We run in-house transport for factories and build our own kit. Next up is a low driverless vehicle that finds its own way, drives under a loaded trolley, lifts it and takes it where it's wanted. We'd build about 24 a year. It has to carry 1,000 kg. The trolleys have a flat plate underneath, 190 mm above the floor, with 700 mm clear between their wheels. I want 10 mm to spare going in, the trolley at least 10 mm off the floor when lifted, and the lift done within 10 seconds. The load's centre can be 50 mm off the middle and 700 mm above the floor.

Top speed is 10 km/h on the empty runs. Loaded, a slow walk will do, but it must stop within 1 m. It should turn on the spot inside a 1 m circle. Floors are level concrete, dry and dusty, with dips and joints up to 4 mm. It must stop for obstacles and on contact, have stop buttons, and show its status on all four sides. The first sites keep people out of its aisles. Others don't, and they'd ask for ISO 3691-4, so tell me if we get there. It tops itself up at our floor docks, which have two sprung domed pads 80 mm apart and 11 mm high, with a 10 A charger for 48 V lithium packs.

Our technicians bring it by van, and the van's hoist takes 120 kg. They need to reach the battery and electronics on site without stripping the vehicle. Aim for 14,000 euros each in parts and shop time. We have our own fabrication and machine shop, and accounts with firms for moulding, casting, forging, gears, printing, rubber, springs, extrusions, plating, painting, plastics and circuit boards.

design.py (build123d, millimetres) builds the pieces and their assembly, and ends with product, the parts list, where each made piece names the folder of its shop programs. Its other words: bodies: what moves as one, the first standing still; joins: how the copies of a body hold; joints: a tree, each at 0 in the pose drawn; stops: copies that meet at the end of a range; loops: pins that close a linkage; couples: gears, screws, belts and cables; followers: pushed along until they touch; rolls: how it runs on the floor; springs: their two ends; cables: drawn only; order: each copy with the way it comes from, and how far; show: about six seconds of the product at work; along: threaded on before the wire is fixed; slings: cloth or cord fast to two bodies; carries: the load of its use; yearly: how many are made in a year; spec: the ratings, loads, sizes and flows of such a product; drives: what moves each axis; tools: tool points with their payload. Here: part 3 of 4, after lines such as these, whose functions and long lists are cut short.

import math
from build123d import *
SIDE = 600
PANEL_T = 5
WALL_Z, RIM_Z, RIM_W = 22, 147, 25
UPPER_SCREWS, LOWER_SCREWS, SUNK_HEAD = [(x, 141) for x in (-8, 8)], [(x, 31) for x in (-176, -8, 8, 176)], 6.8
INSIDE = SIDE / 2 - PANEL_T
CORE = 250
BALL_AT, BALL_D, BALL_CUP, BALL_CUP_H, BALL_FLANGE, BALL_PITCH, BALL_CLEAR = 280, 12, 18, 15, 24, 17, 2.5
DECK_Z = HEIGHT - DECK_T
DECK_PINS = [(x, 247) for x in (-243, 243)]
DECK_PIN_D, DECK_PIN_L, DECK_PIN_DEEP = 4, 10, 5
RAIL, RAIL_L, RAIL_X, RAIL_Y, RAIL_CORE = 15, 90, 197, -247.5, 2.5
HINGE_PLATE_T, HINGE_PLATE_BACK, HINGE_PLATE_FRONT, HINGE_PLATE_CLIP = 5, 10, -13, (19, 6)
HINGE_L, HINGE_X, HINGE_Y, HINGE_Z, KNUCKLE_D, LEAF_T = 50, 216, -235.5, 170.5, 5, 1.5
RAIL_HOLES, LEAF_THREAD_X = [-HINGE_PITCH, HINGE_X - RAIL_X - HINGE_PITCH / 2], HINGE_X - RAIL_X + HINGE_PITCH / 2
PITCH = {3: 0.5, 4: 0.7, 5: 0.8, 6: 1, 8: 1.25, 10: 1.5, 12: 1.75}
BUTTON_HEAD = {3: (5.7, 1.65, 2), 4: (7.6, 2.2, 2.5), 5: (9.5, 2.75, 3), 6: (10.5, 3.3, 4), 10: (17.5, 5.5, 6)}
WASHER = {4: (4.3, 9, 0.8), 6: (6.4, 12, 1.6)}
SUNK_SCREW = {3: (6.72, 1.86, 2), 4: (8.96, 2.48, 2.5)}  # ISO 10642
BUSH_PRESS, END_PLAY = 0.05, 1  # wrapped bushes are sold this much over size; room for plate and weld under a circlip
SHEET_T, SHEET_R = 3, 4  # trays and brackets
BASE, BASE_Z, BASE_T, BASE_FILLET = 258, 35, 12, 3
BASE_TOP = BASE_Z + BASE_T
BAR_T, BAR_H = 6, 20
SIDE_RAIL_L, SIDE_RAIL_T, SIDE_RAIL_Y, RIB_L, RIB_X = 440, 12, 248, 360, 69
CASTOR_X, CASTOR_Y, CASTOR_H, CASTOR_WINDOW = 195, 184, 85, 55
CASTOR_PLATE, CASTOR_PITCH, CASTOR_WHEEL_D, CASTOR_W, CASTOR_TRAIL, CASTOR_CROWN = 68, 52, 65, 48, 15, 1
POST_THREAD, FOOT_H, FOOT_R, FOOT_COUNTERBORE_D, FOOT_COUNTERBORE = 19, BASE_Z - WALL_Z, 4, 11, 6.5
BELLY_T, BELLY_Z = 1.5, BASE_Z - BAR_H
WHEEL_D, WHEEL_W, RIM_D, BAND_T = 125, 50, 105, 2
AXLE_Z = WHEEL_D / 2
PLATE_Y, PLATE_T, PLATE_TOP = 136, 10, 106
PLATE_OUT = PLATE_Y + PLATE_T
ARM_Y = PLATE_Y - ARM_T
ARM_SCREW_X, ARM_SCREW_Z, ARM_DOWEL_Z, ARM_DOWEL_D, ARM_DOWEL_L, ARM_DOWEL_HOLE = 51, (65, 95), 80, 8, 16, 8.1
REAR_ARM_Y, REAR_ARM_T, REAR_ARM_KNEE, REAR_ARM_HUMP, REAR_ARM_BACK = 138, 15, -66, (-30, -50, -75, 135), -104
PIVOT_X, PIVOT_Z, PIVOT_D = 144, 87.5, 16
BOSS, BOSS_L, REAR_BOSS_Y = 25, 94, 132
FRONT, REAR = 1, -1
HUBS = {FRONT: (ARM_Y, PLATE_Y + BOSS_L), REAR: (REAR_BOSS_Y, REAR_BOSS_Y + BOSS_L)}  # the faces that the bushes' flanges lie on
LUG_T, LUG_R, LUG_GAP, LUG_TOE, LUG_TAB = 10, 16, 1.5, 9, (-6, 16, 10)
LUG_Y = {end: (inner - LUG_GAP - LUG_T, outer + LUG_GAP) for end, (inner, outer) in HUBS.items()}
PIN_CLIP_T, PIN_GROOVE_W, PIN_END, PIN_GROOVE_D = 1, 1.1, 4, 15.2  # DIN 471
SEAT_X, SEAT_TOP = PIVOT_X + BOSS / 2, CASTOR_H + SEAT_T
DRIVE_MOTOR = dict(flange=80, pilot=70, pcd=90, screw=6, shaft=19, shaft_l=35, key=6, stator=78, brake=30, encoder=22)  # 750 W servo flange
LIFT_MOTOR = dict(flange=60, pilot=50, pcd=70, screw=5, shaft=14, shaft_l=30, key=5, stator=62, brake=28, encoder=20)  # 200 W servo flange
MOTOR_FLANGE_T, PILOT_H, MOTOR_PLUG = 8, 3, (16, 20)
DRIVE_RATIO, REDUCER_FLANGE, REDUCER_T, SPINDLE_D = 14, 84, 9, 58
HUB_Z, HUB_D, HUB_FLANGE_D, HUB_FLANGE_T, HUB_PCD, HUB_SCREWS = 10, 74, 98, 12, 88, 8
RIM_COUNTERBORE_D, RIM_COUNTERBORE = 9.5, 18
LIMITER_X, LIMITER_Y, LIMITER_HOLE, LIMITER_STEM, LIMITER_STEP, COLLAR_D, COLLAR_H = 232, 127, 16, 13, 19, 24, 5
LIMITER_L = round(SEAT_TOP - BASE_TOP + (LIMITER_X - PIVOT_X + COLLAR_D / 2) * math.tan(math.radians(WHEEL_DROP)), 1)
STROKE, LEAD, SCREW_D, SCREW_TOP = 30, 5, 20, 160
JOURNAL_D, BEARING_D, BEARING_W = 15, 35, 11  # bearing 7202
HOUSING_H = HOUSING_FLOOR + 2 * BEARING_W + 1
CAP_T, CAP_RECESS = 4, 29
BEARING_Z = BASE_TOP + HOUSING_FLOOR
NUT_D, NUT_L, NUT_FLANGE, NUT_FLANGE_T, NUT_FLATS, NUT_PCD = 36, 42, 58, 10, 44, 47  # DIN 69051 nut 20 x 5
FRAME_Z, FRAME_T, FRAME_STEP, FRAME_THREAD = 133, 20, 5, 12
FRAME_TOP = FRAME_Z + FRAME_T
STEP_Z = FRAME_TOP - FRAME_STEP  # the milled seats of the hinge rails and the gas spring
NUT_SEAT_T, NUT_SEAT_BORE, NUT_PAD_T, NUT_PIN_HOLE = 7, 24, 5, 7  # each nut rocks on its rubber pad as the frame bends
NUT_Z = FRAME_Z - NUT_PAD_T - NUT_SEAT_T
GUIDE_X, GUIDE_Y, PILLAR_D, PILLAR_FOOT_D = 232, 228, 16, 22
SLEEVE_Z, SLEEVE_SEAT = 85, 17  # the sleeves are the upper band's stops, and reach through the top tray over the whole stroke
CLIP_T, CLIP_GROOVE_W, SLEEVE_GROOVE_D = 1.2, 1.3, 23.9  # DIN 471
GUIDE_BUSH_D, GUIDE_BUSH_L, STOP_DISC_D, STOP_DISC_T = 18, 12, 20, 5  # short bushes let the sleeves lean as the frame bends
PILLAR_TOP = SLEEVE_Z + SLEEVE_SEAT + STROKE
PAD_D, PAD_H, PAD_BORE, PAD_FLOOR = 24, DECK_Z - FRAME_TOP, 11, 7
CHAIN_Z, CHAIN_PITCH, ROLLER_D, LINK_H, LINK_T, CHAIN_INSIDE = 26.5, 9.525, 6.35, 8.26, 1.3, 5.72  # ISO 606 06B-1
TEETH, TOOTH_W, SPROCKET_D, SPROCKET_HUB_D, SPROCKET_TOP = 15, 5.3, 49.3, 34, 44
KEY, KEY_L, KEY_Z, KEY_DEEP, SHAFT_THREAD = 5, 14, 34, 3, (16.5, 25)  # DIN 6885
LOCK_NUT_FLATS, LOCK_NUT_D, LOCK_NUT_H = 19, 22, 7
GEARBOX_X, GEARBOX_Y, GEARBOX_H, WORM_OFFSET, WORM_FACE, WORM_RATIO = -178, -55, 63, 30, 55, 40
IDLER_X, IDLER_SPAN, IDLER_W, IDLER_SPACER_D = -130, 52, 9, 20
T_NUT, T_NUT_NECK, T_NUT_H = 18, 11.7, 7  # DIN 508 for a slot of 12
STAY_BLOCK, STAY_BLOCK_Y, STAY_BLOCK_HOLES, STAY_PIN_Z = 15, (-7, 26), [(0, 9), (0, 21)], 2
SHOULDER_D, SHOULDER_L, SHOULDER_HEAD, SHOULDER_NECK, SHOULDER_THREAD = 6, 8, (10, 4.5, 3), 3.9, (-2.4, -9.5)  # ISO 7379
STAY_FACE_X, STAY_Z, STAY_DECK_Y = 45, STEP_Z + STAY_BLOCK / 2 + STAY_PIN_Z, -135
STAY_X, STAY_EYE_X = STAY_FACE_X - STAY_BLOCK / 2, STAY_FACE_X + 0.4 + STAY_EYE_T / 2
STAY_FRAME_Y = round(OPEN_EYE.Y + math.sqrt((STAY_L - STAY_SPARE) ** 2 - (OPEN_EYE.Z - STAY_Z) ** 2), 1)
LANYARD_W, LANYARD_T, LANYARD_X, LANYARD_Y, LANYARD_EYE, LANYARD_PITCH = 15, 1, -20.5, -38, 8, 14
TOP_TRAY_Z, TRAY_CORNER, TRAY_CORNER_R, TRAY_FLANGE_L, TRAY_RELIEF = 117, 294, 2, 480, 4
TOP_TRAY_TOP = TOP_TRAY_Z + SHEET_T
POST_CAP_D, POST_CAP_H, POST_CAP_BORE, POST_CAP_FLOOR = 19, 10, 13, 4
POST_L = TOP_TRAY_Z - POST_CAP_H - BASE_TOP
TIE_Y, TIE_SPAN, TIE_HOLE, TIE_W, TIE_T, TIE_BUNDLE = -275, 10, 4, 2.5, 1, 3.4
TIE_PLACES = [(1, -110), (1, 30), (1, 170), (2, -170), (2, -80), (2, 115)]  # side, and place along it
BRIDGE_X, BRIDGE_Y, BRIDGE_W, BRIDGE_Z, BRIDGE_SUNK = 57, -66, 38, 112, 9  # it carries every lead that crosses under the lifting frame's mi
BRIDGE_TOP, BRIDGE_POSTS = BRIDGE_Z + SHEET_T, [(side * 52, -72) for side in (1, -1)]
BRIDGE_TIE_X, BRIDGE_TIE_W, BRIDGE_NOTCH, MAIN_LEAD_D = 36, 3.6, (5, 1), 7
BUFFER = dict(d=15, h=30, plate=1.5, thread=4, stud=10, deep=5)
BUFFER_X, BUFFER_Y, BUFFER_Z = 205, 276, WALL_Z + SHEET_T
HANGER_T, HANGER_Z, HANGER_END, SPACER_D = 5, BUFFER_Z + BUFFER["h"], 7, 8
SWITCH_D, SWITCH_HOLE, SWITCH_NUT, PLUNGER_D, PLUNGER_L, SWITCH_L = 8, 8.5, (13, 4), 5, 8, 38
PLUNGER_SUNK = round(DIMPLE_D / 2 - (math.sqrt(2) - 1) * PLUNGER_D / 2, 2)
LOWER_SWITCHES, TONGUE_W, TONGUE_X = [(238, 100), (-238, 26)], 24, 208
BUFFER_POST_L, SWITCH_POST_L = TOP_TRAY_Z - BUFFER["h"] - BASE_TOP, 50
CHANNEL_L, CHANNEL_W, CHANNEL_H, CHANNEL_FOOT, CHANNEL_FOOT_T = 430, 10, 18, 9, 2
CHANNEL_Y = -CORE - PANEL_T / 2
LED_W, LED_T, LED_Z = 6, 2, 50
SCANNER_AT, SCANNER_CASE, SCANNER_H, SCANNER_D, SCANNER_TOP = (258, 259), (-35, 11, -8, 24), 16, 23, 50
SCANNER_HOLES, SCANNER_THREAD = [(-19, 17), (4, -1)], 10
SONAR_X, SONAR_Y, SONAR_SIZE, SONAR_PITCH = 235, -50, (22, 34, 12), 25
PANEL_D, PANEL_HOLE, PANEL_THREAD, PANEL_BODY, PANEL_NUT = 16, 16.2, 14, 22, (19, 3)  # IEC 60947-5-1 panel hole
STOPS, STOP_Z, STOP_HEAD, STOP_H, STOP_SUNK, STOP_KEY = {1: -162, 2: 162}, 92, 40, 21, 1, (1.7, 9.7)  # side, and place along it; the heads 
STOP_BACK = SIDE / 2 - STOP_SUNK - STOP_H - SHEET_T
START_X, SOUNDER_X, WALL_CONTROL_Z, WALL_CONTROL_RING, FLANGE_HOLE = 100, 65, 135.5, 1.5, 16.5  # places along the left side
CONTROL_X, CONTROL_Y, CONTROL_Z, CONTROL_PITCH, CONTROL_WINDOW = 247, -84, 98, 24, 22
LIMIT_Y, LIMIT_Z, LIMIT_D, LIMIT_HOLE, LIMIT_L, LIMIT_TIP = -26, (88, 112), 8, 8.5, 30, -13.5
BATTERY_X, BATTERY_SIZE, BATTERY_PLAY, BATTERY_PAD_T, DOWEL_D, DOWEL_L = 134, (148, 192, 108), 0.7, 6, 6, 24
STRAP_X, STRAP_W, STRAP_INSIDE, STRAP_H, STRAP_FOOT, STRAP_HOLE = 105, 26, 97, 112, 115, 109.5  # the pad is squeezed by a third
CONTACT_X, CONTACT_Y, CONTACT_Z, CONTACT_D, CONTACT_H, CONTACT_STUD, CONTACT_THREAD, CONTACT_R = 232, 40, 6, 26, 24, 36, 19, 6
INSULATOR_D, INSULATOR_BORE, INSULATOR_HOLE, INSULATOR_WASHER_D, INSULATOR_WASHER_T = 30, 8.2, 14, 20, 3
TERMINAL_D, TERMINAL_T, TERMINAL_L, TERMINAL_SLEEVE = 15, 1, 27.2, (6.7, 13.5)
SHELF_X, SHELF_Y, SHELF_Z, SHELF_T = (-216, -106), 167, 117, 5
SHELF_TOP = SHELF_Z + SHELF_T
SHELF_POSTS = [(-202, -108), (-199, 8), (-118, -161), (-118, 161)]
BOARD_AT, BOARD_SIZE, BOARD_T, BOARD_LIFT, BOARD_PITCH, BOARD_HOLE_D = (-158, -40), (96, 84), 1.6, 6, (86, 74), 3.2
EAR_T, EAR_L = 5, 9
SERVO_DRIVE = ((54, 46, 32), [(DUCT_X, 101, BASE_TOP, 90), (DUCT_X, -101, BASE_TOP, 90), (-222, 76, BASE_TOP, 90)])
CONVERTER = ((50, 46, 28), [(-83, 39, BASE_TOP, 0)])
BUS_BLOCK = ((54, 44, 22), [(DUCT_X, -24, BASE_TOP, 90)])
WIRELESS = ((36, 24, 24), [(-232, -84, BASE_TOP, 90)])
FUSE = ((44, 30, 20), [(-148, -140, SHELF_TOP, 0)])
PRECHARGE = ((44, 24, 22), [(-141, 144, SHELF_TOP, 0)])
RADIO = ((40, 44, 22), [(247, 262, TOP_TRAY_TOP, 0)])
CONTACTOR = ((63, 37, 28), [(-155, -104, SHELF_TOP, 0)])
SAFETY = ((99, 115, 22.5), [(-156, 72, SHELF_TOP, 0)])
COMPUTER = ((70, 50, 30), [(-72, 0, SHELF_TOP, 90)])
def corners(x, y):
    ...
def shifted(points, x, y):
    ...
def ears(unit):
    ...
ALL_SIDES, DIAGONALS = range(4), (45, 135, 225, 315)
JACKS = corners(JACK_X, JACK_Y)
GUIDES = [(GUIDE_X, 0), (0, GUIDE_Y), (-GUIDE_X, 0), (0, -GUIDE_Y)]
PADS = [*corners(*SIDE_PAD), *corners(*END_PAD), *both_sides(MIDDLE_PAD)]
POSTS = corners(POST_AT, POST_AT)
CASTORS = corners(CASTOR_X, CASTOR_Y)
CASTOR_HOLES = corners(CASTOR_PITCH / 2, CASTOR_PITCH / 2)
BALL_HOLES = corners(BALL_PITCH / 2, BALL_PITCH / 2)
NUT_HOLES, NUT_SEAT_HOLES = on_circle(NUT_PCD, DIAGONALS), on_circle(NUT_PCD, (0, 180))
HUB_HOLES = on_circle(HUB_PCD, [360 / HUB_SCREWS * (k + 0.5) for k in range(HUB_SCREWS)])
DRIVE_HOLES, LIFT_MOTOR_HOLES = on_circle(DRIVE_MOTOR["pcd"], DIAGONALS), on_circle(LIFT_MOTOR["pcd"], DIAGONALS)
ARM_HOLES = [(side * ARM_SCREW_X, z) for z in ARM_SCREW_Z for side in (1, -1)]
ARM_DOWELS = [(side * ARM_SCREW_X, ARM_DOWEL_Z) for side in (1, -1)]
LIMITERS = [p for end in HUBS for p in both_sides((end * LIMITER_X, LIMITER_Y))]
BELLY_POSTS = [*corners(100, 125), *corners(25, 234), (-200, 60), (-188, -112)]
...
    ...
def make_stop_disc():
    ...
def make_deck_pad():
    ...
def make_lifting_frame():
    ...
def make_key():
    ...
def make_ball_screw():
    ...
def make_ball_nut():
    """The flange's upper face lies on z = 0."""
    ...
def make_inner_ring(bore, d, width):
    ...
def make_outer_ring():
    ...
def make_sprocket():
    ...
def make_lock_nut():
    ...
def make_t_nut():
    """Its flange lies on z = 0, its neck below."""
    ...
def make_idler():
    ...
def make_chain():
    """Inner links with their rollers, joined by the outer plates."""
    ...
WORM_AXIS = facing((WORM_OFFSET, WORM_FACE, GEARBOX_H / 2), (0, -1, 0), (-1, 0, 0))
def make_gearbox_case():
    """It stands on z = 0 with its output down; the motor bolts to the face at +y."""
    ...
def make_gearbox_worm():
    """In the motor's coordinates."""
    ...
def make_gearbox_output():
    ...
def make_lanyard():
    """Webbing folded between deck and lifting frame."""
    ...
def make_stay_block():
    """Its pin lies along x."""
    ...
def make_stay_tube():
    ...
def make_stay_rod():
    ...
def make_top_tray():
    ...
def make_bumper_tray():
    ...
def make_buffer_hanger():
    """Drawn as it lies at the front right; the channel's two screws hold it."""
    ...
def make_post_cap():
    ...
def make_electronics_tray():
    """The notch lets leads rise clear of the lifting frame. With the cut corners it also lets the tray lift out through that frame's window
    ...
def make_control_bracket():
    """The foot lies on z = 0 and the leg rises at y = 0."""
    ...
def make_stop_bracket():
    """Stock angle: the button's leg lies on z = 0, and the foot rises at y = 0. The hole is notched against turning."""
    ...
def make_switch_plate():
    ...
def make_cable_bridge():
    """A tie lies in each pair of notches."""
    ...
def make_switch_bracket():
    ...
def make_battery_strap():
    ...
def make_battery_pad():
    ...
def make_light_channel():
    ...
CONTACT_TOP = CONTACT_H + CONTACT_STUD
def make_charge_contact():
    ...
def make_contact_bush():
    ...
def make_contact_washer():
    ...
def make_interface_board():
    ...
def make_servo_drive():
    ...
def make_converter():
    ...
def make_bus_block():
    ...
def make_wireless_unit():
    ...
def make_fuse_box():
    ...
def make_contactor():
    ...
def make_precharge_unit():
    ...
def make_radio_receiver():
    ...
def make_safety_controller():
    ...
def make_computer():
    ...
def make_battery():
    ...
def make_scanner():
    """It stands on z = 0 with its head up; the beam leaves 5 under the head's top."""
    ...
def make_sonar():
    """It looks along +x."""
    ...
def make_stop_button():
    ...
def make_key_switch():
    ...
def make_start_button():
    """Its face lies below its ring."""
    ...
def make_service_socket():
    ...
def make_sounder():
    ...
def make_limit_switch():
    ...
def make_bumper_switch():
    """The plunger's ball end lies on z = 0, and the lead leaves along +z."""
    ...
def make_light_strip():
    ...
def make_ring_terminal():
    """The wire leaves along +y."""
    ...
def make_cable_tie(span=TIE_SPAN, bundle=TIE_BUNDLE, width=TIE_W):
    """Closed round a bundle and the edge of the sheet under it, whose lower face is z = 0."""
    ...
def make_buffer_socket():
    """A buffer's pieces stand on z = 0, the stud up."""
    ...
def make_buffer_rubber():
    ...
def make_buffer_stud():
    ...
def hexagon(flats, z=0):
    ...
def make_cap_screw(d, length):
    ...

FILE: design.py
def make_button_screw(d, length):
    head, height, key = BUTTON_HEAD[d]
    with BuildPart() as screw:
        with BuildSketch(Plane.XZ):
            with BuildLine():
                tip = min(0.12 * d, 0.6)
                Polyline((0.7 * key, height), (0, height), (0, -length), (d / 2 - tip, -length), (d / 2, tip - length), (d / 2, 0), (head / 2, 0), (head / 2, 0.15 * height))
                RadiusArc((head / 2, 0.15 * height), (0.7 * key, height), -0.6 * head)
            make_face()
        revolve(axis=Axis.Z)
        extrude(hexagon(key, height), -0.6 * height, mode=Mode.SUBTRACT)
    return screw.part


def make_sunk_screw(d, length):
    """The head's face lies on z = 0."""
    head, height, key = SUNK_SCREW[d]
    with BuildPart() as screw:
        revolve(section([(0, -length), (d / 2, -length, 0.12 * d), (d / 2, -height), (head / 2, 0), (0, 0)]), Axis.Z)
        extrude(hexagon(key), -0.6 * height, mode=Mode.SUBTRACT)
    return screw.part


def make_nut(d, flats, height):
    with BuildPart() as nut:
        extrude(hexagon(flats), height)
        revolve(section([(d / 2, 0), (flats / 2, 0), (0.6 * flats, 0.06 * flats), (0.6 * flats, height - 0.06 * flats), (flats / 2, height), (d / 2, height)]), Axis.Z, mode=Mode.INTERSECT)
    return nut.part


def make_nylon_nut(d, flats, height, collar):
    with BuildPart() as nut:
        add(make_nut(d, flats, height))
        revolve(section([(d / 2, height), (0.47 * flats, height), (0.47 * flats, height + collar, 0.07 * flats), (d / 2, height + collar)]), Axis.Z)
    return nut.part


def make_shoulder_screw(length):
    """The shoulder seats on z = 0."""
    (head, height, key), (neck, tip), r = SHOULDER_HEAD, SHOULDER_THREAD, SHOULDER_D / 2
    with BuildPart() as screw:
        revolve(section([(0, tip), (2.5, tip, 0.5), (2.5, neck), (SHOULDER_NECK / 2, neck), (SHOULDER_NECK / 2, 0), (r, 0), (r, length), (head / 2, length), (head / 2, length + height, 0.4), (0, length + height)]), Axis.Z)
        extrude(hexagon(key, length + height), -2.4, mode=Mode.SUBTRACT)
    return screw.part


def make_tube(bore, d, length):
    with BuildPart() as tube:
        Cylinder(d / 2, length, align=UP)
        holes(AXIS, bore, 0, length)
    return tube.part


def make_dowel(d, length):
    with BuildPart() as dowel:
        revolve(section(ring(0, d, length, 0.1 * d)), Axis.Z)
    return dowel.part


def make_circlip(groove, width, thickness):
    """DIN 471, as it sits in its groove."""
    with BuildPart() as clip:
        rounds([(-0.8, 0)], groove + 2 * width - 1.6, 0, thickness)
        rounds([(groove / 2 + 1.8, side * 3) for side in (1, -1)], 4.6, 0, thickness)
        holes(AXIS, groove, 0, thickness)
        holes([(groove / 2 + 1.8, side * 3) for side in (1, -1)], 2, 0, thickness)
        block(0, groove, -1, 1, 0, thickness, Mode.SUBTRACT)
    return clip.part


def make_standoff(d, flats, length, deep=None):
    """The stud points to -z."""
    with BuildPart() as standoff:
        extrude(hexagon(flats), length)
        rounds(AXIS, d, -2 * d, 0)
        holes(AXIS, d, length - (deep or min(length - 1, 2 * d)), length)
    return standoff.part


# ---- Places
def at(points, z, down=False):
    return [Location((x, y, z), (180 * down, 0, 0)) for x, y in points]


def sides(place, quarters=ALL_SIDES):
    return [Rot(0, 0, 90 * k) * place for k in quarters]


def across(x, y, z, way=1):
    """On the left and on the right, with +z outward (way 1) or inward."""
    return [facing((x, side * y, z), (0, side * way, 0)) for side in (1, -1)]


def on_pins(front_y, rear_y, way=1):
    """On the four rockers' axes."""
    return across(PIVOT_X, front_y, PIVOT_Z, way) + across(-PIVOT_X, rear_y, PIVOT_Z, way)


def within(places, inner):
    return [a * b for a in places for b in inner]


def placed(unit):
    return [Location((x, y, z), turn) for x, y, z, turn in unit[1]]


def upright(y):
    """A flat piece stood up along x, its thickness running from y toward -y."""
    return Location((0, y, 0), (90, 0, 0))


MOTORS, REDUCERS, WHEELS = across(0, PLATE_Y, AXLE_Z), across(0, PLATE_OUT, AXLE_Z), across(0, PLATE_OUT + HUB_Z, AXLE_Z)
GEARBOX = Pos(GEARBOX_X, GEARBOX_Y, BASE_TOP)
WORM = GEARBOX * WORM_AXIS
SHAFTS = [Location((x, y, 0), PHASE[x, y]) for x, y in BASE_BORES]
IDLERS = [IDLER, (TENSIONER_X, TENSIONER_Y)]
RAILS = [Pos(RAIL_X, RAIL_Y, STEP_Z + RAIL / 2), Location((-RAIL_X, RAIL_Y, STEP_Z + RAIL / 2), (0, 180, 0))]
HINGE_PLATES = [Pos(RAIL_X, RAIL_Y, STEP_Z + RAIL), Location((-RAIL_X, RAIL_Y, STEP_Z + RAIL + HINGE_PLATE_T), (0, 180, 0))]
HINGES = at([(HINGE_X, HINGE_Y), (-HINGE_X, HINGE_Y)], HINGE_Z)
HINGE_PLATE_TOP = STEP_Z + RAIL + HINGE_PLATE_T
BALLS = POSTS + corners(BALL_AT, BALL_AT)
SEATS = [*at(AXIS, CASTOR_H), *at(AXIS, SEAT_TOP, True), Location((0, 0, SEAT_TOP), (0, 180, 0)), Location((0, 0, CASTOR_H), 180)]
LUGS = [Rot(0, 0, 90 - 90 * end) * Pos(PIVOT_X, 0, PIVOT_Z) * upright(y) for end in HUBS for inner in LUG_Y[end] for y in (inner + LUG_T, -inner)]
STOP_BRACKETS = [Rot(0, 0, 90 * k) * facing((x, -STOP_BACK, TOP_TRAY_Z), (0, -1, 0), (-1, 0, 0)) for k, x in STOPS.items()]
STOP_BUTTONS = within(STOP_BRACKETS, [Pos(0, TOP_TRAY_Z - STOP_Z, SHEET_T)])
CONTROLS = [facing((CONTROL_X, CONTROL_Y + side * CONTROL_PITCH / 2, CONTROL_Z), (1, 0, 0)) for side in (-1, 1)]
WALL_CONTROLS = [facing((-x, SIDE / 2, WALL_CONTROL_Z), (0, 1, 0)) for x in (START_X, SOUNDER_X)]
STRIP_SCREWS = [place for x, z in UPPER_SCREWS + LOWER_SCREWS for place in across(x, SIDE / 2, z)]
LIMIT_SWITCHES = [facing((-GUIDE_X, LIMIT_TIP, z), (0, -1, 0)) for z in LIMIT_Z]
BEARINGS = [Pos(x, y, BEARING_Z + k * BEARING_W) for x, y in JACKS for k in (0, 1)]
BOARD_Z = SHELF_TOP + BOARD_LIFT
TERMINAL_Z = BASE_TOP + INSULATOR_WASHER_T + 4
STAY_BLOCKS = [Pos(STAY_X, STAY_FRAME_Y, STAY_Z - STAY_PIN_Z), Location((STAY_X, STAY_DECK_Y, STAY_Z + STAY_PIN_Z), (180, 0, 0))]
STAY_PINS = [facing((STAY_FACE_X, y, STAY_Z), (1, 0, 0)) for y in (STAY_FRAME_Y, STAY_DECK_Y)]
LANYARD_ENDS = at(LANYARD_EYES, FRAME_TOP + LANYARD_T) + at(LANYARD_EYES, DECK_Z - LANYARD_T, True)
BUFFER_PLACES = at(BUFFERS, BUFFER_Z) + at(TOP_BUFFERS, TOP_TRAY_Z, True)
BUFFER_ENDS = at(BUFFERS, WALL_Z, True) + at(TOP_BUFFERS, TOP_TRAY_TOP)
SWITCHES = at(LOWER_SWITCHES, BUFFER_Z - PLUNGER_SUNK) + at(UPPER_SWITCHES, TOP_TRAY_Z + PLUNGER_SUNK, True)
SWITCH_PLATE_Z = BASE_TOP + SWITCH_POST_L
SWITCH_NUTS = at(LOWER_SWITCHES, BASE_TOP) + at(UPPER_SWITCHES, SWITCH_PLATE_Z, True) + at(LOWER_SWITCHES, BASE_Z, True) + at(UPPER_SWITCHES, SWITCH_PLATE_Z + SHEET_T)
HANGERS = sides(Pos(0, 0, HANGER_Z), (0, 2)) + sides(Location((0, 0, HANGER_Z + HANGER_T), (0, 180, 0)), (0, 2))
CHANNEL_FOOT_TOP = BASE_TOP + CHANNEL_FOOT_T


def each(piece, places):
    return [place * piece for place in places]


if __name__ == "__main__":
    assembly = Compound(children=[
        Pos(0, 0, BASE_Z) * make_base_plate(),  # Base plate-1
        *each(make_side_rail(), at([(0, SIDE_RAIL_Y), (0, -SIDE_RAIL_Y)], BASE_Z - BAR_H / 2)),  # Side rail
        *each(make_cross_rib(), sides(Pos(0, -RIB_X, BASE_Z - BAR_H / 2), (1, 3))),  # Cross rib
        *each(make_hinge_lug(), LUGS),  # Hinge lug
        *each(make_corner_post(), at(POSTS, BASE_TOP)),  # Corner post
        *each(make_foot_block(), at(POSTS, WALL_Z, True)),  # Foot block
        *each(make_cap_screw(6, 35), at(POSTS, WALL_Z + FOOT_COUNTERBORE, True)),  # Post screw

        *each(make_ball_cup(), at(BALLS, WALL_Z)),  # Ball castor cup
        *each(make_ball(), at(BALLS, BALL_CLEAR + BALL_D / 2)),  # Ball castor ball
        *each(make_button_screw(3, 6), within(at(BALLS, WALL_Z - 2, True), at(BALL_HOLES, 0))),  # Ball castor screw
        *each(make_castor_plate(), at(CASTORS, 0)),  # Castor plate
        *each(make_castor_fork(), at(CASTORS, 0)),  # Castor fork
        *each(make_castor_wheels(), [facing((x - CASTOR_TRAIL, y, CASTOR_WHEEL_D / 2), (0, 1, 0)) for x, y in CASTORS]),  # Castor wheels
        *each(make_cap_screw(8, 25), within(at(CASTORS[1:3], SEAT_TOP), at(CASTOR_HOLES, 0))),  # Rear castor screw
        *each(make_rocker_arm(), [upright(PLATE_Y), upright(-ARM_Y)]),  # Rocker arm
        *each(make_rear_arm(), [upright(REAR_ARM_Y + REAR_ARM_T), upright(-REAR_ARM_Y)]),  # Rear arm
        *each(make_pivot_boss(), on_pins(PLATE_Y, REAR_BOSS_Y)),  # Pivot boss
        *each(make_side_plate(), [upright(PLATE_OUT), upright(-PLATE_Y)]),  # Side plate
        *each(make_dowel(ARM_DOWEL_D, ARM_DOWEL_L), [place for x, z in ARM_DOWELS for place in across(x, PLATE_OUT, z, -1)]),  # Arm dowel
        *each(make_cap_screw(8, 30), [place for x, z in ARM_HOLES for place in across(x, ARM_Y, z, -1)]),  # Arm screw
        *each(make_castor_seat(), SEATS),  # Castor seat
        *each(make_cap_screw(8, 25), within(at(CASTORS[::3], SEAT_TOP), at(CASTOR_HOLES, 0))),  # Front castor screw
        *each(make_pivot_bush(), on_pins(*[y for _, y in HUBS.values()]) + on_pins(*[y for y, _ in HUBS.values()], -1)),  # Pivot bush
        *each(make_hinge_pin(), across(PIVOT_X, LUG_Y[FRONT][0] - END_PLAY / 2 - PIN_END, PIVOT_Z)),  # Hinge pin
        *each(make_rear_hinge_pin(), across(-PIVOT_X, LUG_Y[REAR][0] - END_PLAY / 2 - PIN_END, PIVOT_Z)),  # Rear hinge pin
        *each(make_circlip(PIN_GROOVE_D, 2.2, PIN_CLIP_T), on_pins(*[y - END_PLAY / 2 for y, _ in LUG_Y.values()], -1) + on_pins(*[y + LUG_T + END_PLAY / 2 for _, y in LUG_Y.values()])),  # Pin circlip
        *each(make_limiter_collar(), at(LIMITERS, BASE_TOP + LIMITER_L)),  # Limiter collar
        *each(make_limiter_post(), at(LIMITERS, BASE_TOP)),  # Limiter post
        *each(make_limiter_spring(), at(LIMITERS[2:], BASE_TOP)),  # Limiter spring
        *each(make_cap_screw(8, 70), at(LIMITERS, BASE_TOP + LIMITER_L + COLLAR_H)),  # Limiter screw
        *each(make_motor_stator(DRIVE_MOTOR), MOTORS),  # Drive motor
        *each(make_motor_brake(DRIVE_MOTOR), MOTORS),  # Drive brake
        *each(make_motor_encoder(DRIVE_MOTOR), MOTORS),  # Drive encoder
        *each(make_motor_rotor(DRIVE_MOTOR), MOTORS),  # Drive rotor
        *each(make_cap_screw(6, 25), within(MOTORS, at(DRIVE_HOLES, -MOTOR_FLANGE_T, True))),  # Drive motor screw
        *each(make_reducer_carrier(), REDUCERS),  # Reducer carrier
        *each(make_reducer_sun(), REDUCERS),  # Reducer sun
        *each(make_reducer_hub(), REDUCERS),  # Reducer hub
        *each(make_wheel_rim(), WHEELS),  # Wheel rim
        *each(make_tyre_band(), WHEELS),  # Tyre band
        *each(make_tyre(), WHEELS),  # Tyre
        *each(make_cap_screw(5, 30), within(WHEELS, at(HUB_HOLES, WHEEL_W - RIM_COUNTERBORE))),  # Rim screw
        *each(make_bearing_housing(), at(JACKS, BASE_TOP)),  # Bearing housing
        *each(make_outer_ring(), BEARINGS),  # Bearing outer ring
        *each(make_inner_ring(JOURNAL_D, 24, BEARING_W), BEARINGS),  # Bearing inner ring
        *each(make_bearing_cap(), at(JACKS, BASE_TOP + HOUSING_H)),  # Bearing cap
        *each(make_cap_screw(5, 40), at(HOUSING_SCREWS, BASE_TOP + HOUSING_H + CAP_T)),  # Housing screw
        *each(make_ball_screw(), SHAFTS[:4]),  # Ball screw
        *each(make_ball_nut(), at(JACKS, NUT_Z)),  # Ball nut
        *each(make_nut_seat(), at(JACKS, NUT_Z)),  # Nut seat
        *each(make_nut_pad(), at(JACKS, FRAME_Z - NUT_PAD_T)),  # Nut pad
        *each(make_cap_screw(6, 16), within(at(JACKS, NUT_Z - NUT_FLANGE_T, True), at(NUT_HOLES, 0))),  # Ball nut screw
        *each(make_sprocket_spacer(), at(JACKS, SPROCKET_TOP)),  # Sprocket spacer
        *each(make_key(), SHAFTS),  # Sprocket key
        *each(make_sprocket(), within(SHAFTS, [Pos(0, 0, CHAIN_Z)])),  # Sprocket
        *each(make_lock_nut(), at(BASE_BORES, CHAIN_Z - TOOTH_W / 2, True)),  # Sprocket nut
        *each(make_idler(), [Location((x, y, CHAIN_Z), PHASE[x, y]) for x, y in IDLERS]),  # Idler sprocket
        *each(make_inner_ring(10, 18, IDLER_W), at(IDLERS, CHAIN_Z - IDLER_W / 2)),  # Idler ring
        *each(make_idler_spacer(), at(IDLERS, CHAIN_Z + IDLER_W / 2)),  # Idler spacer
        *each(make_button_screw(10, 25), at(IDLERS[:1], CHAIN_Z - IDLER_W / 2, True)),  # Idler screw
        *each(make_button_screw(10, 30), at(IDLERS[1:], CHAIN_Z - IDLER_W / 2, True)),  # Tensioner screw
        *each(make_t_nut(), at(IDLERS[1:], BASE_TOP)),  # Tensioner nut
        Pos(0, 0, CHAIN_Z) * make_chain(),  # Chain-1
        GEARBOX * make_gearbox_case(),  # Gearbox case-1
        WORM * make_gearbox_worm(),  # Gearbox worm-1
        SHAFTS[4] * make_gearbox_output(),  # Gearbox output-1
        *each(make_cap_screw(6, 65), at(GEARBOX_SCREWS, BASE_TOP + GEARBOX_H - 8)),  # Gearbox screw
        WORM * make_motor_stator(LIFT_MOTOR),  # Lift motor-1
        WORM * make_motor_brake(LIFT_MOTOR),  # Lift brake-1
        WORM * make_motor_encoder(LIFT_MOTOR),  # Lift encoder-1
        WORM * make_motor_rotor(LIFT_MOTOR),  # Lift rotor-1
        *each(make_cap_screw(5, 16), within([WORM], at(LIFT_MOTOR_HOLES, -MOTOR_FLANGE_T, True))),  # Lift motor screw
        *each(make_guide_pillar(), at(GUIDES, BASE_TOP)),  # Guide pillar
        *each(make_stop_disc(), at(GUIDES, PILLAR_TOP)),  # Stop disc
        *each(make_cap_screw(8, 100), at(GUIDES, PILLAR_TOP + STOP_DISC_T)),  # Pillar screw
        Pos(0, 0, FRAME_Z) * make_lifting_frame(),  # Lifting frame-1
        *each(make_guide_sleeve(), at(GUIDES, SLEEVE_Z)),  # Guide sleeve
        *each(make_tube(PILLAR_D + 0.02, GUIDE_BUSH_D + BUSH_PRESS, GUIDE_BUSH_L), at(GUIDES, SLEEVE_Z)),  # Guide bush
        *each(make_circlip(SLEEVE_GROOVE_D, 3, CLIP_T), at(GUIDES, SLEEVE_Z + SLEEVE_GROOVE, True)),  # Sleeve circlip
        *each(make_shoulder_screw(NUT_PAD_T + FRAME_T), at(FRAME_SCREWS, FRAME_Z - NUT_PAD_T)),  # Frame screw
        *each(make_deck_pad(), at(PADS, FRAME_TOP)),  # Deck pad
        *each(make_cap_screw(6, 16), at(PADS, FRAME_TOP + PAD_FLOOR)),  # Pad screw
        *each(make_hinge_rail(), RAILS),  # Hinge rail
        *each(make_hinge_plate(), HINGE_PLATES),  # Hinge plate
        *each(make_fixed_leaf(), HINGES),  # Fixed leaf
        *each(make_moving_leaf(), HINGES),  # Moving leaf
        *each(make_button_screw(3, 30), at(RAIL_SCREWS[::2], HINGE_PLATE_TOP)),  # Rail screw
        *each(make_button_screw(3, 30), at(RAIL_SCREWS[1::2], HINGE_PLATE_TOP + LEAF_T)),  # Hinge screw
        *each(make_button_screw(3, 6), at([(side * (RAIL_X + LEAF_THREAD_X), RAIL_Y) for side in (1, -1)], HINGE_PLATE_TOP + LEAF_T)),  # Hinge plate screw
        Pos(0, 0, DECK_Z) * make_deck(),  # Deck-1
        *each(make_button_screw(3, 6), at(LEAF_SCREWS, DECK_Z - LEAF_T, True)),  # Leaf screw
        *each(make_dowel(DECK_PIN_D, DECK_PIN_L), at(DECK_PINS, DECK_Z + DECK_PIN_DEEP - DECK_PIN_L)),  # Deck pin
        Pos(0, 0, FRAME_TOP) * make_lanyard(),  # Lanyard-1
        *each(make_tube(*WASHER[4]), LANYARD_ENDS),  # Lanyard washer
        *each(make_button_screw(4, 6), within(LANYARD_ENDS, at(AXIS, WASHER[4][2]))),  # Lanyard screw
        *each(make_stay_block(), STAY_BLOCKS),  # Stay block
        *each(make_button_screw(4, 20), within(STAY_BLOCKS, at(STAY_BLOCK_HOLES, STAY_BLOCK / 2))),  # Stay block screw
        facing((STAY_EYE_X, STAY_FRAME_Y, STAY_Z), (0, -1, 0), (1, 0, 0)) * make_stay_rod(),  # Gas spring rod-1
        facing((STAY_EYE_X, STAY_DECK_Y, STAY_Z), (0, 1, 0), (1, 0, 0)) * make_stay_tube(),  # Gas spring tube-1
        *each(make_shoulder_screw(SHOULDER_L), STAY_PINS),  # Stay pin
        *each(make_tube(*WASHER[6]), within(STAY_PINS, [Pos(0, 0, SHOULDER_L - WASHER[6][2])])),  # Stay washer
        *each(make_sonar(), [Location((end * SONAR_X, SONAR_Y, FRAME_TOP), 90 - 90 * end) for end in (1, -1)]),  # Ultrasonic sensor
        *each(make_cap_screw(3, 10), at(SONAR_SCREWS, FRAME_TOP + 4)),  # Sensor screw
        *each(make_light_channel(), sides(Pos(0, CHANNEL_Y, BASE_TOP))),  # Light channel
        *each(make_light_strip(), sides(Pos(0, CHANNEL_Y, LED_Z))),  # Light strip
        *each(make_button_screw(4, 8), at(CHANNEL_SCREWS, CHANNEL_FOOT_TOP)),  # Channel screw
        *each(make_tube(WASHER[4][0], SPACER_D, HANGER_Z - CHANNEL_FOOT_TOP), at(HANGER_SCREWS, CHANNEL_FOOT_TOP)),  # Hanger spacer
        *each(make_buffer_hanger(), HANGERS),  # Buffer hanger
        *each(make_button_screw(4, 20), at(HANGER_SCREWS, HANGER_Z + HANGER_T)),  # Hanger screw
        upright(-CORE) * make_hinge_diffuser(),  # Hinge diffuser-1
        *each(make_diffuser(), sides(upright(-CORE), [3])),  # Diffuser
        *each(make_left_diffuser(), sides(upright(-CORE), [2])),  # Left diffuser
        *each(make_button_diffuser(), sides(upright(-CORE), [1])),  # Button diffuser
        *each(make_post_cap(), at(POSTS, BASE_TOP + POST_L)),  # Post cap
        *each(make_tube(*WASHER[6]), at(POSTS, BASE_TOP + POST_L + POST_CAP_FLOOR)),  # Post cap washer
        *each(make_button_screw(6, 16), at(POSTS, BASE_TOP + POST_L + POST_CAP_FLOOR + WASHER[6][2])),  # Post cap screw
        *each(make_standoff(4, 8, BUFFER_POST_L, 12), at(TOP_BUFFERS, BASE_TOP)),  # Buffer standoff
        Pos(0, 0, TOP_TRAY_Z) * make_top_tray(),  # Top tray-1
        *each(make_cable_tie(), [Rot(0, 0, 90 * k) * Pos(x, TIE_Y, TOP_TRAY_Z) for k, x in TIE_PLACES]),  # Cable tie
        upright(-INSIDE) * make_upper_side_strip(),  # Upper side strip-1
        *each(make_upper_left_strip(), sides(upright(-INSIDE), [2])),  # Upper left strip
        *each(make_upper_end_strip(), sides(upright(-INSIDE), (1, 3))),  # Upper end strip
        *each(make_rim_side_strip(), sides(Pos(0, (RIM_W - SIDE) / 2, RIM_Z), (0, 2))),  # Rim side strip
        *each(make_rim_end_strip(), sides(Pos(0, (RIM_W - SIDE) / 2, RIM_Z), (1, 3))),  # Rim end strip
        Pos(0, 0, WALL_Z) * make_bumper_tray(),  # Bumper tray-1
        upright(-INSIDE) * make_lower_side_strip(),  # Lower side strip-1
        *each(make_lower_front_strip(), sides(upright(-INSIDE), [1])),  # Lower front strip
        *each(make_lower_left_strip(), sides(upright(-INSIDE), [2])),  # Lower left strip
        *each(make_lower_end_strip(), sides(upright(-INSIDE), [3])),  # Lower end strip
        *each(make_sunk_screw(3, 8), STRIP_SCREWS),  # Strip screw
        *each(make_buffer_socket(), BUFFER_PLACES),  # Buffer socket
        *each(make_buffer_rubber(), BUFFER_PLACES),  # Buffer rubber
        *each(make_buffer_stud(), BUFFER_PLACES),  # Buffer stud
        *each(make_tube(*WASHER[4]), BUFFER_ENDS),  # Buffer washer
        *each(make_button_screw(4, 8), within(BUFFER_ENDS, at(AXIS, WASHER[4][2]))),  # Buffer screw
        *each(make_standoff(3, 5.5, SWITCH_POST_L), at(SWITCH_POSTS, BASE_TOP)),  # Switch standoff
        *each(make_switch_plate(), at(UPPER_SWITCHES, SWITCH_PLATE_Z)),  # Switch plate
        *each(make_bumper_switch(), SWITCHES),  # Bumper switch
        *each(make_nut(SWITCH_D, *SWITCH_NUT), SWITCH_NUTS),  # Bumper switch nut
        *each(make_button_screw(3, 8), at(SWITCH_POSTS, SWITCH_PLATE_Z + SHEET_T)),  # Switch screw
        *each(make_scanner(), sides(Pos(*SCANNER_AT, BASE_TOP), (0, 2))),  # Laser scanner
        *each(make_cap_screw(4, 20), at(SCANNER_SCREWS, BASE_Z, True)),  # Scanner screw
        *each(make_stop_bracket(), STOP_BRACKETS),  # Stop bracket
        *each(make_button_screw(4, 8), at(STOP_SCREWS, TOP_TRAY_Z - SHEET_T, True)),  # Stop bracket screw
        *each(make_stop_button(), STOP_BUTTONS),  # Stop button
        *each(make_radio_receiver(), placed(RADIO)),  # Radio receiver
        *each(make_cap_screw(4, 8), at(ears(RADIO), TOP_TRAY_TOP + EAR_T)),  # Receiver screw
        Location((CONTROL_X, CONTROL_Y, BASE_TOP), -90) * make_control_bracket(),  # Control bracket-1
        *each(make_button_screw(4, 12), at(CONTROL_SCREWS, BASE_TOP + SHEET_T)),  # Control bracket screw
        CONTROLS[0] * make_key_switch(),  # Key switch-1
        CONTROLS[1] * make_service_socket(),  # Service socket-1
        WALL_CONTROLS[0] * make_start_button(),  # Start button-1
        WALL_CONTROLS[1] * make_sounder(),  # Sounder-1
        *each(make_nut(PANEL_D, *PANEL_NUT), within(STOP_BUTTONS + CONTROLS, at(AXIS, -SHEET_T, True)) + within(WALL_CONTROLS, at(AXIS, -PANEL_T - SHEET_T, True))),  # Panel nut
        Pos(-GUIDE_X, LIMIT_Y, BASE_TOP) * make_switch_bracket(),  # Switch bracket-1
        *each(make_limit_switch(), LIMIT_SWITCHES),  # Limit switch
        *each(make_nut(LIMIT_D, 13, 4), within(LIMIT_SWITCHES, at(AXIS, LIMIT_TIP - LIMIT_Y, True) + at(AXIS, LIMIT_TIP - LIMIT_Y + SHEET_T))),  # Limit switch nut
        *each(make_button_screw(4, 8), at(LIMIT_SCREWS, BASE_TOP + SHEET_T)),  # Switch bracket screw
        Pos(BATTERY_X, 0, BASE_TOP) * make_battery(),  # Battery-1
        *each(make_dowel(DOWEL_D, DOWEL_L), at(DOWELS, BASE_Z)),  # Battery dowel
        Pos(STRAP_X, 0, BASE_TOP + STRAP_H - BATTERY_PAD_T) * make_battery_pad(),  # Battery pad-1
        Pos(STRAP_X, 0, BASE_TOP) * make_battery_strap(),  # Battery strap-1
        *each(make_cap_screw(5, 12), at(STRAP_SCREWS, BASE_TOP + SHEET_T)),  # Strap screw
        *each(make_charge_contact(), at(CONTACTS, CONTACT_Z)),  # Charge contact
        *each(make_contact_bush(), at(CONTACTS, CONTACT_Z + CONTACT_H)),  # Contact bush
        *each(make_contact_washer(), at(CONTACTS, BASE_TOP)),  # Contact washer
        *each(make_nut(8, 13, 4), at(CONTACTS, BASE_TOP + INSULATOR_WASHER_T)),  # Contact nut
        *each(make_ring_terminal(), [Location((x, y, TERMINAL_Z), 0 if y > 0 else 180) for x, y in CONTACTS]),  # Ring terminal
        *each(make_nylon_nut(8, 13, 6.8, 2.4), at(CONTACTS, TERMINAL_Z + TERMINAL_T)),  # Terminal nut
        *each(make_servo_drive(), placed(SERVO_DRIVE)),  # Servo drive
        *each(make_converter(), placed(CONVERTER)),  # Converter
        *each(make_bus_block(), placed(BUS_BLOCK)),  # Bus block
        *each(make_wireless_unit(), placed(WIRELESS)),  # Wireless unit
        *each(make_cap_screw(4, 10), at(BASE_EARS, BASE_TOP + EAR_T)),  # Drive screw
        *each(make_standoff(4, 7, SHELF_Z - BASE_TOP), at(SHELF_POSTS, BASE_TOP)),  # Tray standoff
        Pos(0, 0, SHELF_Z) * make_electronics_tray(),  # Electronics tray-1
        *each(make_button_screw(4, 12), at(SHELF_POSTS, SHELF_TOP)),  # Tray screw
        *each(make_fuse_box(), placed(FUSE)),  # Fuse box
        *each(make_contactor(), placed(CONTACTOR)),  # Contactor
        *each(make_precharge_unit(), placed(PRECHARGE)),  # Precharge unit
        *each(make_safety_controller(), placed(SAFETY)),  # Safety controller
        *each(make_computer(), placed(COMPUTER)),  # Computer
        *each(make_cap_screw(4, 10), at(SHELF_EARS, SHELF_TOP + EAR_T)),  # Unit screw
        *each(make_standoff(3, 5.5, BOARD_LIFT), at(BOARD_POSTS, SHELF_TOP)),  # Board standoff
        Pos(*BOARD_AT, BOARD_Z) * make_interface_board(),  # Interface board-1
        *each(make_button_screw(3, 6), at(BOARD_POSTS, BOARD_Z + BOARD_T)),  # Board screw
        *each(make_standoff(4, 7, BRIDGE_Z - BASE_TOP), at(BRIDGE_POSTS, BASE_TOP)),  # Bridge standoff
        Pos(0, 0, BRIDGE_Z) * make_cable_bridge(),  # Cable bridge-1
        *each(make_sunk_screw(4, 10), at(BRIDGE_POSTS, BRIDGE_TOP)),  # Bridge screw
        *each(make_cable_tie(BRIDGE_W - 2 * BRIDGE_NOTCH[1], MAIN_LEAD_D, BRIDGE_TIE_W), at([(side * BRIDGE_TIE_X, BRIDGE_Y) for side in (1, -1)], BRIDGE_Z)),  # Bridge tie

        *each(make_standoff(4, 7, BAR_H), at(BELLY_POSTS, BASE_Z, True)),  # Belly standoff
        Pos(0, 0, BELLY_Z - BELLY_T) * make_belly_cover(),  # Belly cover-1
        *each(make_button_screw(4, 8), at(BELLY_POSTS, BELLY_Z - BELLY_T, True)),  # Belly screw
    ])


# ---- The product
def made(name, material, finish, **more):
    return {name: {"folder": name.lower().replace(" ", "_"), "material": material, "finish": finish, **more}}


def bought(name, sold_as, finish=None, material=None, grams=None, **more):
    return {name: {key: value for key, value in dict(bought=sold_as, finish=finish, material=material, grams=grams, **more).items() if value is not None}}


def thread(male, d, z0, z1, points=AXIS, pitch=None):
    return [{"male": male, "d": d, "pitch": pitch or PITCH[d], "from": [x, y, z0], "to": [x, y, z1]} for x, y in points]


def copies(name, *numbers):
    """copies("Pin", 4) are Pin-1 to Pin-4, copies("Pin", 5, 8) Pin-5 to Pin-8."""
    return [f"{name}-{k}" for k in range(numbers[0] if len(numbers) > 1 else 1, numbers[-1] + 1)]


def numbered(k, *names):
    return [f"{name}-{k}" for name in names]


def put(names, way=None, travel=None):
    return {"put": names, "from": list(way), "travel": travel} if way else {"put": names}


def group(name, *steps):
    return {"group": name, "steps": list(steps)}


S355, S235, TURNED, C45 = "structural steel S355", "mild steel S235", "free-cutting steel 11SMnPb30", "steel C45"
AL_BAR, AL_SHEET, AL_PROFILE = "aluminium 6061-T6", "aluminium 5052-H32", "aluminium 6063-T6"
BLACK_COAT, BLACK_GLOSS, GLOW, ZINC, BRIGHT, DARK = "#18181a paint", "#060607 plastic", "#10fbd8 plastic", "zinc steel", "aluminium", "#222326 plastic"
WHEEL_MOTOR = "servo motor 80 mm, 48 V 750 W, 2.4 N m at 3000 rpm, 6000 rpm at most, IP65, with 24 V holding brake and absolute sin/cos safety encoder"
WORM_MOTOR = "servo motor 60 mm, 48 V 200 W, 0.64 N m, 3000 rpm, IP65, with 24 V holding brake and absolute encoder"
HUB_REDUCER = "planetary wheel hub reducer 14:1, two stages, 50 N m, 400 kg, sealed IP65"
TYRE = "press-on tyre 125 x 50, polyurethane on a steel band, bore 105, 400 kg"
WORM_GEARBOX = "worm gearbox size 30, 40:1, 18 N m, keyed output shaft"
BALL_SCREW = "ball screw and short nut 20 x 5, three circuits, with wipers, 11 kN, end machined"
CASTOR = "twin-wheel swivel castor 65, crowned cast nylon on steel, trail 15, 500 kg, tapped plate 68 x 68"
BEARING = "angular contact ball bearing 7202 B 2RS, 15 x 35 x 11"
IDLER_UNIT = "idler sprocket 06B-1, 15 teeth, on a ball bearing, bore 10"
HINGE = "cranked butt hinge 50, stainless"
BALL_CASTOR = "spring-loaded ball castor 12, travel 4.5, 5 N, square flange 24"
GAS_SPRING = "gas spring with eyes 6/15, stroke 150, length 365, 150 N"
RUBBER_BUFFER = "rubber buffer 15 x 30 with an M4 stud of 10 and a tapped hole"
PANEL_THREADS = thread(True, PANEL_D, -PANEL_THREAD, 0, pitch=1)
PIECES = {
    **made("Base plate", S355, BLACK_COAT),
    **made("Side rail", S355, BLACK_COAT),
    **made("Cross rib", S235, BLACK_COAT),
    **made("Hinge lug", S355, BLACK_COAT),
    **made("Rear arm", S355, BLACK_COAT),
    **made("Corner post", AL_PROFILE, BLACK_COAT),
    **made("Foot block", AL_BAR, BRIGHT),
    **made("Side plate", S355, ZINC),
    **made("Rocker arm", S355, BLACK_COAT),
    **made("Castor seat", S355, BLACK_COAT),
    **made("Hinge pin", C45, "blackened steel"),
    **made("Pivot boss", S355, BLACK_COAT),
    **made("Limiter collar", TURNED, ZINC),
    **made("Limiter post", TURNED, ZINC),
    **made("Limiter spring", "spring steel", "blackened steel"),
    **made("Wheel rim", C45, "blackened steel"),
    **made("Bearing housing", AL_BAR, BRIGHT),
    **made("Bearing cap", AL_BAR, BRIGHT),
    **made("Nut seat", TURNED, "blackened steel"),
    **made("Sprocket spacer", TURNED, "blackened steel"),
    **made("Idler spacer", TURNED, "blackened steel"),
    **made("Guide pillar", C45, "blackened steel"),
    **made("Stop disc", TURNED, "blackened steel"),
    **made("Guide sleeve", TURNED, BLACK_COAT),
    **made("Lifting frame", S355, BLACK_COAT),
    **made("Deck pad", AL_BAR, BLACK_COAT),
    **made("Hinge rail", AL_PROFILE, BRIGHT),
    **made("Hinge plate", AL_BAR, BRIGHT),
    **made("Deck", AL_BAR, "#222224 paint"),
    **made("Lanyard", "fabric", "black fabric"),
    **made("Stay block", S235, "blackened steel"),
    **made("Light channel", AL_PROFILE, BRIGHT),
    **made("Diffuser", "acrylic", GLOW),
    **made("Button diffuser", "acrylic", GLOW),
    **made("Top tray", AL_SHEET, BLACK_COAT),
    **made("Bumper tray", AL_SHEET, BLACK_COAT),
    **{name: piece for part in ("Upper", "Rim", "Lower") for side in ("side", "end") for name, piece in made(f"{part} {side} strip", "acrylic", BLACK_GLOSS).items()},
    **made("Control bracket", AL_SHEET, BLACK_COAT),
    **made("Switch bracket", AL_SHEET, BRIGHT),
    **made("Battery strap", AL_SHEET, BLACK_COAT),
    **made("Battery pad", "foam", "black foam"),
    **made("Charge contact", "brass C360", "brass", threads=thread(True, 8, CONTACT_TOP - CONTACT_THREAD, CONTACT_TOP)),
    **made("Contact bush", "acetal (POM)", "black plastic"),
    **made("Contact washer", "acetal (POM)", "black plastic"),
    **made("Electronics tray", AL_SHEET, BRIGHT),
    **made("Interface board", "FR4", "green"),
    **made("Belly cover", "galvanised steel DX51D", ZINC),
    **made("Lower front strip", "acrylic", BLACK_GLOSS),
    **made("Upper left strip", "acrylic", BLACK_GLOSS),
    **made("Hinge diffuser", "acrylic", GLOW),
    **made("Buffer hanger", AL_SHEET, BRIGHT),
    **made("Post cap", "acetal (POM)", "black plastic"),
    **made("Nut pad", "rubber", "black rubber"),
    **made("Rear hinge pin", C45, "blackened steel"),
    **made("Lower left strip", "acrylic", BLACK_GLOSS),
    **made("Left diffuser", "acrylic", GLOW),
    **made("Stop bracket", AL_PROFILE, "#f2c200 paint"),
    **made("Switch plate", AL_SHEET, BRIGHT),
    **made("Cable bridge", AL_SHEET, BRIGHT),
    **bought("Drive motor", WHEEL_MOTOR, "#5c6066 paint", "steel", 1600),
    **bought("Drive brake", WHEEL_MOTOR, "#2a2c30 paint", "steel", 700),
    **bought("Drive encoder", WHEEL_MOTOR, DARK, "aluminium", 150),
    **bought("Drive rotor", WHEEL_MOTOR, "bright steel", "steel", 750),
    **bought("Reducer carrier", HUB_REDUCER, "grey steel", "steel", 950, threads=thread(False, 6, 0, REDUCER_T, DRIVE_HOLES)),
    **bought("Reducer sun", HUB_REDUCER, "bright steel", "steel", 150),
    **bought("Reducer hub", HUB_REDUCER, "blackened steel", "steel", 1150, threads=thread(False, 5, HUB_Z + HUB_FLANGE_T, HUB_Z, HUB_HOLES)),
    **bought("Tyre band", TYRE, "grey steel", "steel", 260),
    **bought("Tyre", TYRE, "#2c2a28 rubber", "TPU", 175),
    **bought("Lift motor", WORM_MOTOR, "#5c6066 paint", "steel", 650),
    **bought("Lift brake", WORM_MOTOR, "#2a2c30 paint", "steel", 400),
    **bought("Lift encoder", WORM_MOTOR, DARK, "aluminium", 90),
    **bought("Lift rotor", WORM_MOTOR, "bright steel", "steel", 300),
    **bought("Gearbox case", WORM_GEARBOX, "#46586c paint", "aluminium", 750, threads=[
        {"male": False, "d": 5, "pitch": PITCH[5], "from": [x, WORM_FACE, z], "to": [x, WORM_FACE - 12, z]} for x, z in shifted(LIFT_MOTOR_HOLES, WORM_OFFSET, GEARBOX_H / 2)]),
    **bought("Gearbox worm", WORM_GEARBOX, "bright steel", "steel", 190),
    **bought("Gearbox output", WORM_GEARBOX, "bright steel", "steel", 300, threads=thread(True, 12, *SHAFT_THREAD, pitch=1)),
    **bought("Ball screw", BALL_SCREW, "bright steel", "bearing steel", 280, threads=thread(True, 12, *SHAFT_THREAD, pitch=1) + thread(True, SCREW_D, BEARING_Z + 2 * BEARING_W, SCREW_TOP, pitch=LEAD)),
    **bought("Ball nut", BALL_SCREW, "grey steel", "bearing steel", 300, threads=thread(False, SCREW_D, -NUT_L, 0, pitch=LEAD)),
    **bought("Bearing outer ring", BEARING, "bright steel", "bearing steel", 28),
    **bought("Bearing inner ring", BEARING, "bright steel", "bearing steel", 18),
    **bought("Sprocket", "short-hub chain sprocket for 06B-1, 15 teeth, hub 34, finished bore 15 with keyway", "blackened steel", "steel", 135),
    **bought("Sprocket nut", "ball screw lock nut M12 x 1, 19 square, with set screw on a brass pad", "blackened steel", "steel", 12, threads=thread(False, 12, 0, LOCK_NUT_H, pitch=1)),
    **bought("Tensioner nut", "T-slot nut DIN 508 M10 for a slot of 12", "blackened steel", "steel", 21, threads=thread(False, 10, -T_NUT_H, T_NUT_H)),
    **bought("Sprocket key", "parallel key DIN 6885 A 5 x 5 x 14", "bright steel", "steel", 3),
    **bought("Idler sprocket", IDLER_UNIT, "blackened steel", "steel", 60),
    **bought("Idler ring", IDLER_UNIT, "bright steel", "bearing steel", 14),
    **bought("Chain", f"roller chain 06B-1, simplex, {LINKS} pitches", "grey steel", "steel", 4 * LINKS),
    **bought("Castor plate", CASTOR, ZINC, "steel", 400, threads=thread(False, 8, CASTOR_H, CASTOR_H - 10, CASTOR_HOLES)),
    **bought("Castor fork", CASTOR, "blackened steel", "steel", 300),
    **bought("Castor wheels", CASTOR, "#2c2a28 plastic", "steel", 480),
    **bought("Ball castor cup", BALL_CASTOR, "stainless steel", "stainless steel", 32),
    **bought("Ball castor ball", BALL_CASTOR, "blackened steel", "steel", 5),
    **bought("Pivot bush", "flanged composite bush 16 x 18 x 12, flange 24", "tin-plated steel", "mild steel strip with sintered bronze and PTFE lining", 6.5),
    **bought("Guide bush", "wrapped composite bush 16 x 18 x 12", "tin-plated steel", "mild steel strip with sintered bronze and PTFE lining", 5),
    **bought("Pin circlip", "shaft circlip DIN 471 16 x 1, groove 15.2 x 1.1", "blackened steel", "spring steel", 0.7, flexible=True),
    **bought("Sleeve circlip", "shaft circlip DIN 471 25 x 1.2, groove 23.9 x 1.3", "blackened steel", "spring steel", 1.9, flexible=True),
    **bought("Fixed leaf", HINGE, "stainless steel", "stainless steel", 12),
    **bought("Moving leaf", HINGE, "stainless steel", "stainless steel", 13),
    **bought("Gas spring tube", GAS_SPRING, "black paint", S235, 90),
    **bought("Gas spring rod", GAS_SPRING, "chrome", "steel C35", 47),
    **bought("Stay pin", "shoulder screw 6 x 8, M5, 12.9", "blackened steel", "alloy steel 12.9", 5.5, threads=thread(True, 5, *SHOULDER_THREAD)),
    **bought("Frame screw", "shoulder screw 6 x 25, M5, ISO 7379, 12.9", "blackened steel", "alloy steel 12.9", 9.2, threads=thread(True, 5, *SHOULDER_THREAD)),
    **bought("Buffer socket", RUBBER_BUFFER, ZINC, "zinc steel", 2.3, threads=thread(False, 4, 0, BUFFER["deep"])),
    **bought("Buffer rubber", RUBBER_BUFFER, "black", "rubber, 55 shore a", 5.4),
    **bought("Buffer stud", RUBBER_BUFFER, ZINC, "zinc steel", 2.9, threads=thread(True, 4, BUFFER["h"], BUFFER["h"] + BUFFER["stud"])),
    **bought("Battery", "LiFePO4 battery pack 51.2 V 15 Ah, 45 A (90 A for 10 s), with 50 A fuse, protection board, thermistors, remote main switch and two switched, diode-blocked charge inlets", "#1d2530 paint", "aluminium", 5600),
    **bought("Fuse box", "two-way fuse box 58 V with fuses of 5 A and 2 A", DARK, "PA6", 55),
    **bought("Contactor", "DC contactor 60 V 80 A, 81 x 37 x 28, coil 24 V 5 W with diode, auxiliary contact", "#3a3d42 plastic", "PA6", 190),
    **bought("Precharge unit", "precharge unit 60 V: relay with 24 V 1 W coil and wire-wound resistor of 47 ohm", "#3a3d42 plastic", "PA6", 45),
    **bought("Bus block", "two-pole distribution block 100 A, ways fused 25 A, 25 A and 10 A", "#70747a plastic", "PA6", 110),
    **bought("Converter", "DC converter 48 V to 24 V 120 W, fused", BRIGHT, "aluminium", 150),
    **bought("Servo drive", "servo drive 48 V, 20 A rated, 60 A peak, CAN, safe torque off, brake output, encoder pass-through", "#2a2c30 paint", "aluminium", 160),
    **bought("Safety controller", "safety controller 24 V 3 W, 115 x 99 x 22.5, 20 inputs, 4 safe outputs, safe speed monitoring of two axes", "#3a3d42 plastic", "PC", 190),
    **bought("Radio receiver", "safety radio receiver 24 V 1 W, two-channel stop and a start contact, sold with its hand transmitter", DARK, "ABS", 45),
    **bought("Computer", "fanless navigation computer 24 V 12 W", "#2a2c30 paint", "aluminium", 220),
    **bought("Wireless unit", "wireless LAN unit 5 V 2 W with antenna", DARK, "ABS", 40),
    **bought("Laser scanner", "laser scanner 360 degrees, 24 V 3 W, switched fields", "#0c0c0e plastic", "PC", 50, threads=thread(False, 4, 0, SCANNER_THREAD, SCANNER_HOLES)),
    **bought("Ultrasonic sensor", "ultrasonic sensor 24 V 0.5 W, switching output", DARK, "PBT", 20),
    **bought("Stop button", "emergency stop button 16 mm, 40 mm head, short body, twist release, 2 NC", "#c41e14 plastic", "PA6", 25, threads=PANEL_THREADS),
    **bought("Key switch", "key selector switch 16 mm, three positions, two poles", "chrome", "PA6", 20, threads=PANEL_THREADS),
    **bought("Start button", "flush push button 16 mm, 1 NO", "#1d5fc4 plastic", "PA6", 9, threads=PANEL_THREADS),
    **bought("Sounder", "flush panel sounder 16 mm, 24 V 0.5 W, 85 dB", DARK, "PA6", 9, threads=PANEL_THREADS),
    **bought("Service socket", "round panel socket 16 mm, two poles, 60 V 10 A", "nickel", "brass", 22, threads=PANEL_THREADS),
    **bought("Panel nut", "panel nut M16 x 1", "nickel", "brass", 2.5, threads=thread(False, PANEL_D, 0, PANEL_NUT[1], pitch=1)),
    **bought("Limit switch", "inductive proximity switch M8 x 1, 24 V, range 2 mm", "nickel", "brass", 12, threads=thread(True, LIMIT_D, 0, LIMIT_L, pitch=1)),
    **bought("Bumper switch", "ball-plunger position switch M8 x 1, 24 V, positive-opening NC, opens at 2 of 5 travel, 3 N", "nickel", "brass", 12, threads=thread(True, SWITCH_D, PLUNGER_L, SWITCH_L, pitch=1)),
    **bought("Light strip", "RGB COB LED strip 24 V 3 W, 6 x 430", GLOW, "silicone", 6),
    **bought("Ring terminal", "insulated ring terminal M8, 4 to 6 mm2", "tin", "copper", 2.5),
    **bought("Cable tie", "cable tie 2.5 x 100, nylon, 80 N", "black plastic", "PA6", 0.3, flexible=True),
    **bought("Bridge tie", "cable tie 3.6 x 140, nylon, 180 N", "black plastic", "PA6", 0.6, flexible=True),
    **bought("Bridge standoff", "hexagon standoff M4 x 65, male and female", "brass", "brass", 22, threads=thread(True, 4, 0, -8) + thread(False, 4, 65, 57)),
    **bought("Tray standoff", "hexagon standoff M4 x 70, male and female", "brass", "brass", 24, threads=thread(True, 4, 0, -8) + thread(False, 4, 70, 62)),
    **bought("Buffer standoff", "hexagon standoff M4 x 40, steel, 8 across flats, male and female", ZINC, "steel", 17, threads=thread(True, 4, 0, -8) + thread(False, 4, 40, 28)),
    **bought("Switch standoff", "hexagon standoff M3 x 50, male and female", "brass", "brass", 11, threads=thread(True, 3, 0, -6) + thread(False, 3, 50, 44)),
    **bought("Strip screw", "countersunk socket screw M3 x 8, nylon, which spares the acrylic", "black plastic", "PA6", 0.1, threads=thread(True, 3, -SUNK_SCREW[3][1], -8)),
    **bought("Hanger spacer", "aluminium round spacer M4 x 6, plain, outside 8", BRIGHT, "aluminium", 0.6),
    **bought("Belly standoff", "hexagon standoff M4 x 20, male and female", "brass", "brass", 7, threads=thread(True, 4, 0, -8) + thread(False, 4, 20, 12)),
    **bought("Board standoff", "hexagon standoff M3 x 6, male and female", "brass", "brass", 1.4, threads=thread(True, 3, 0, -6) + thread(False, 3, 6, 1)),
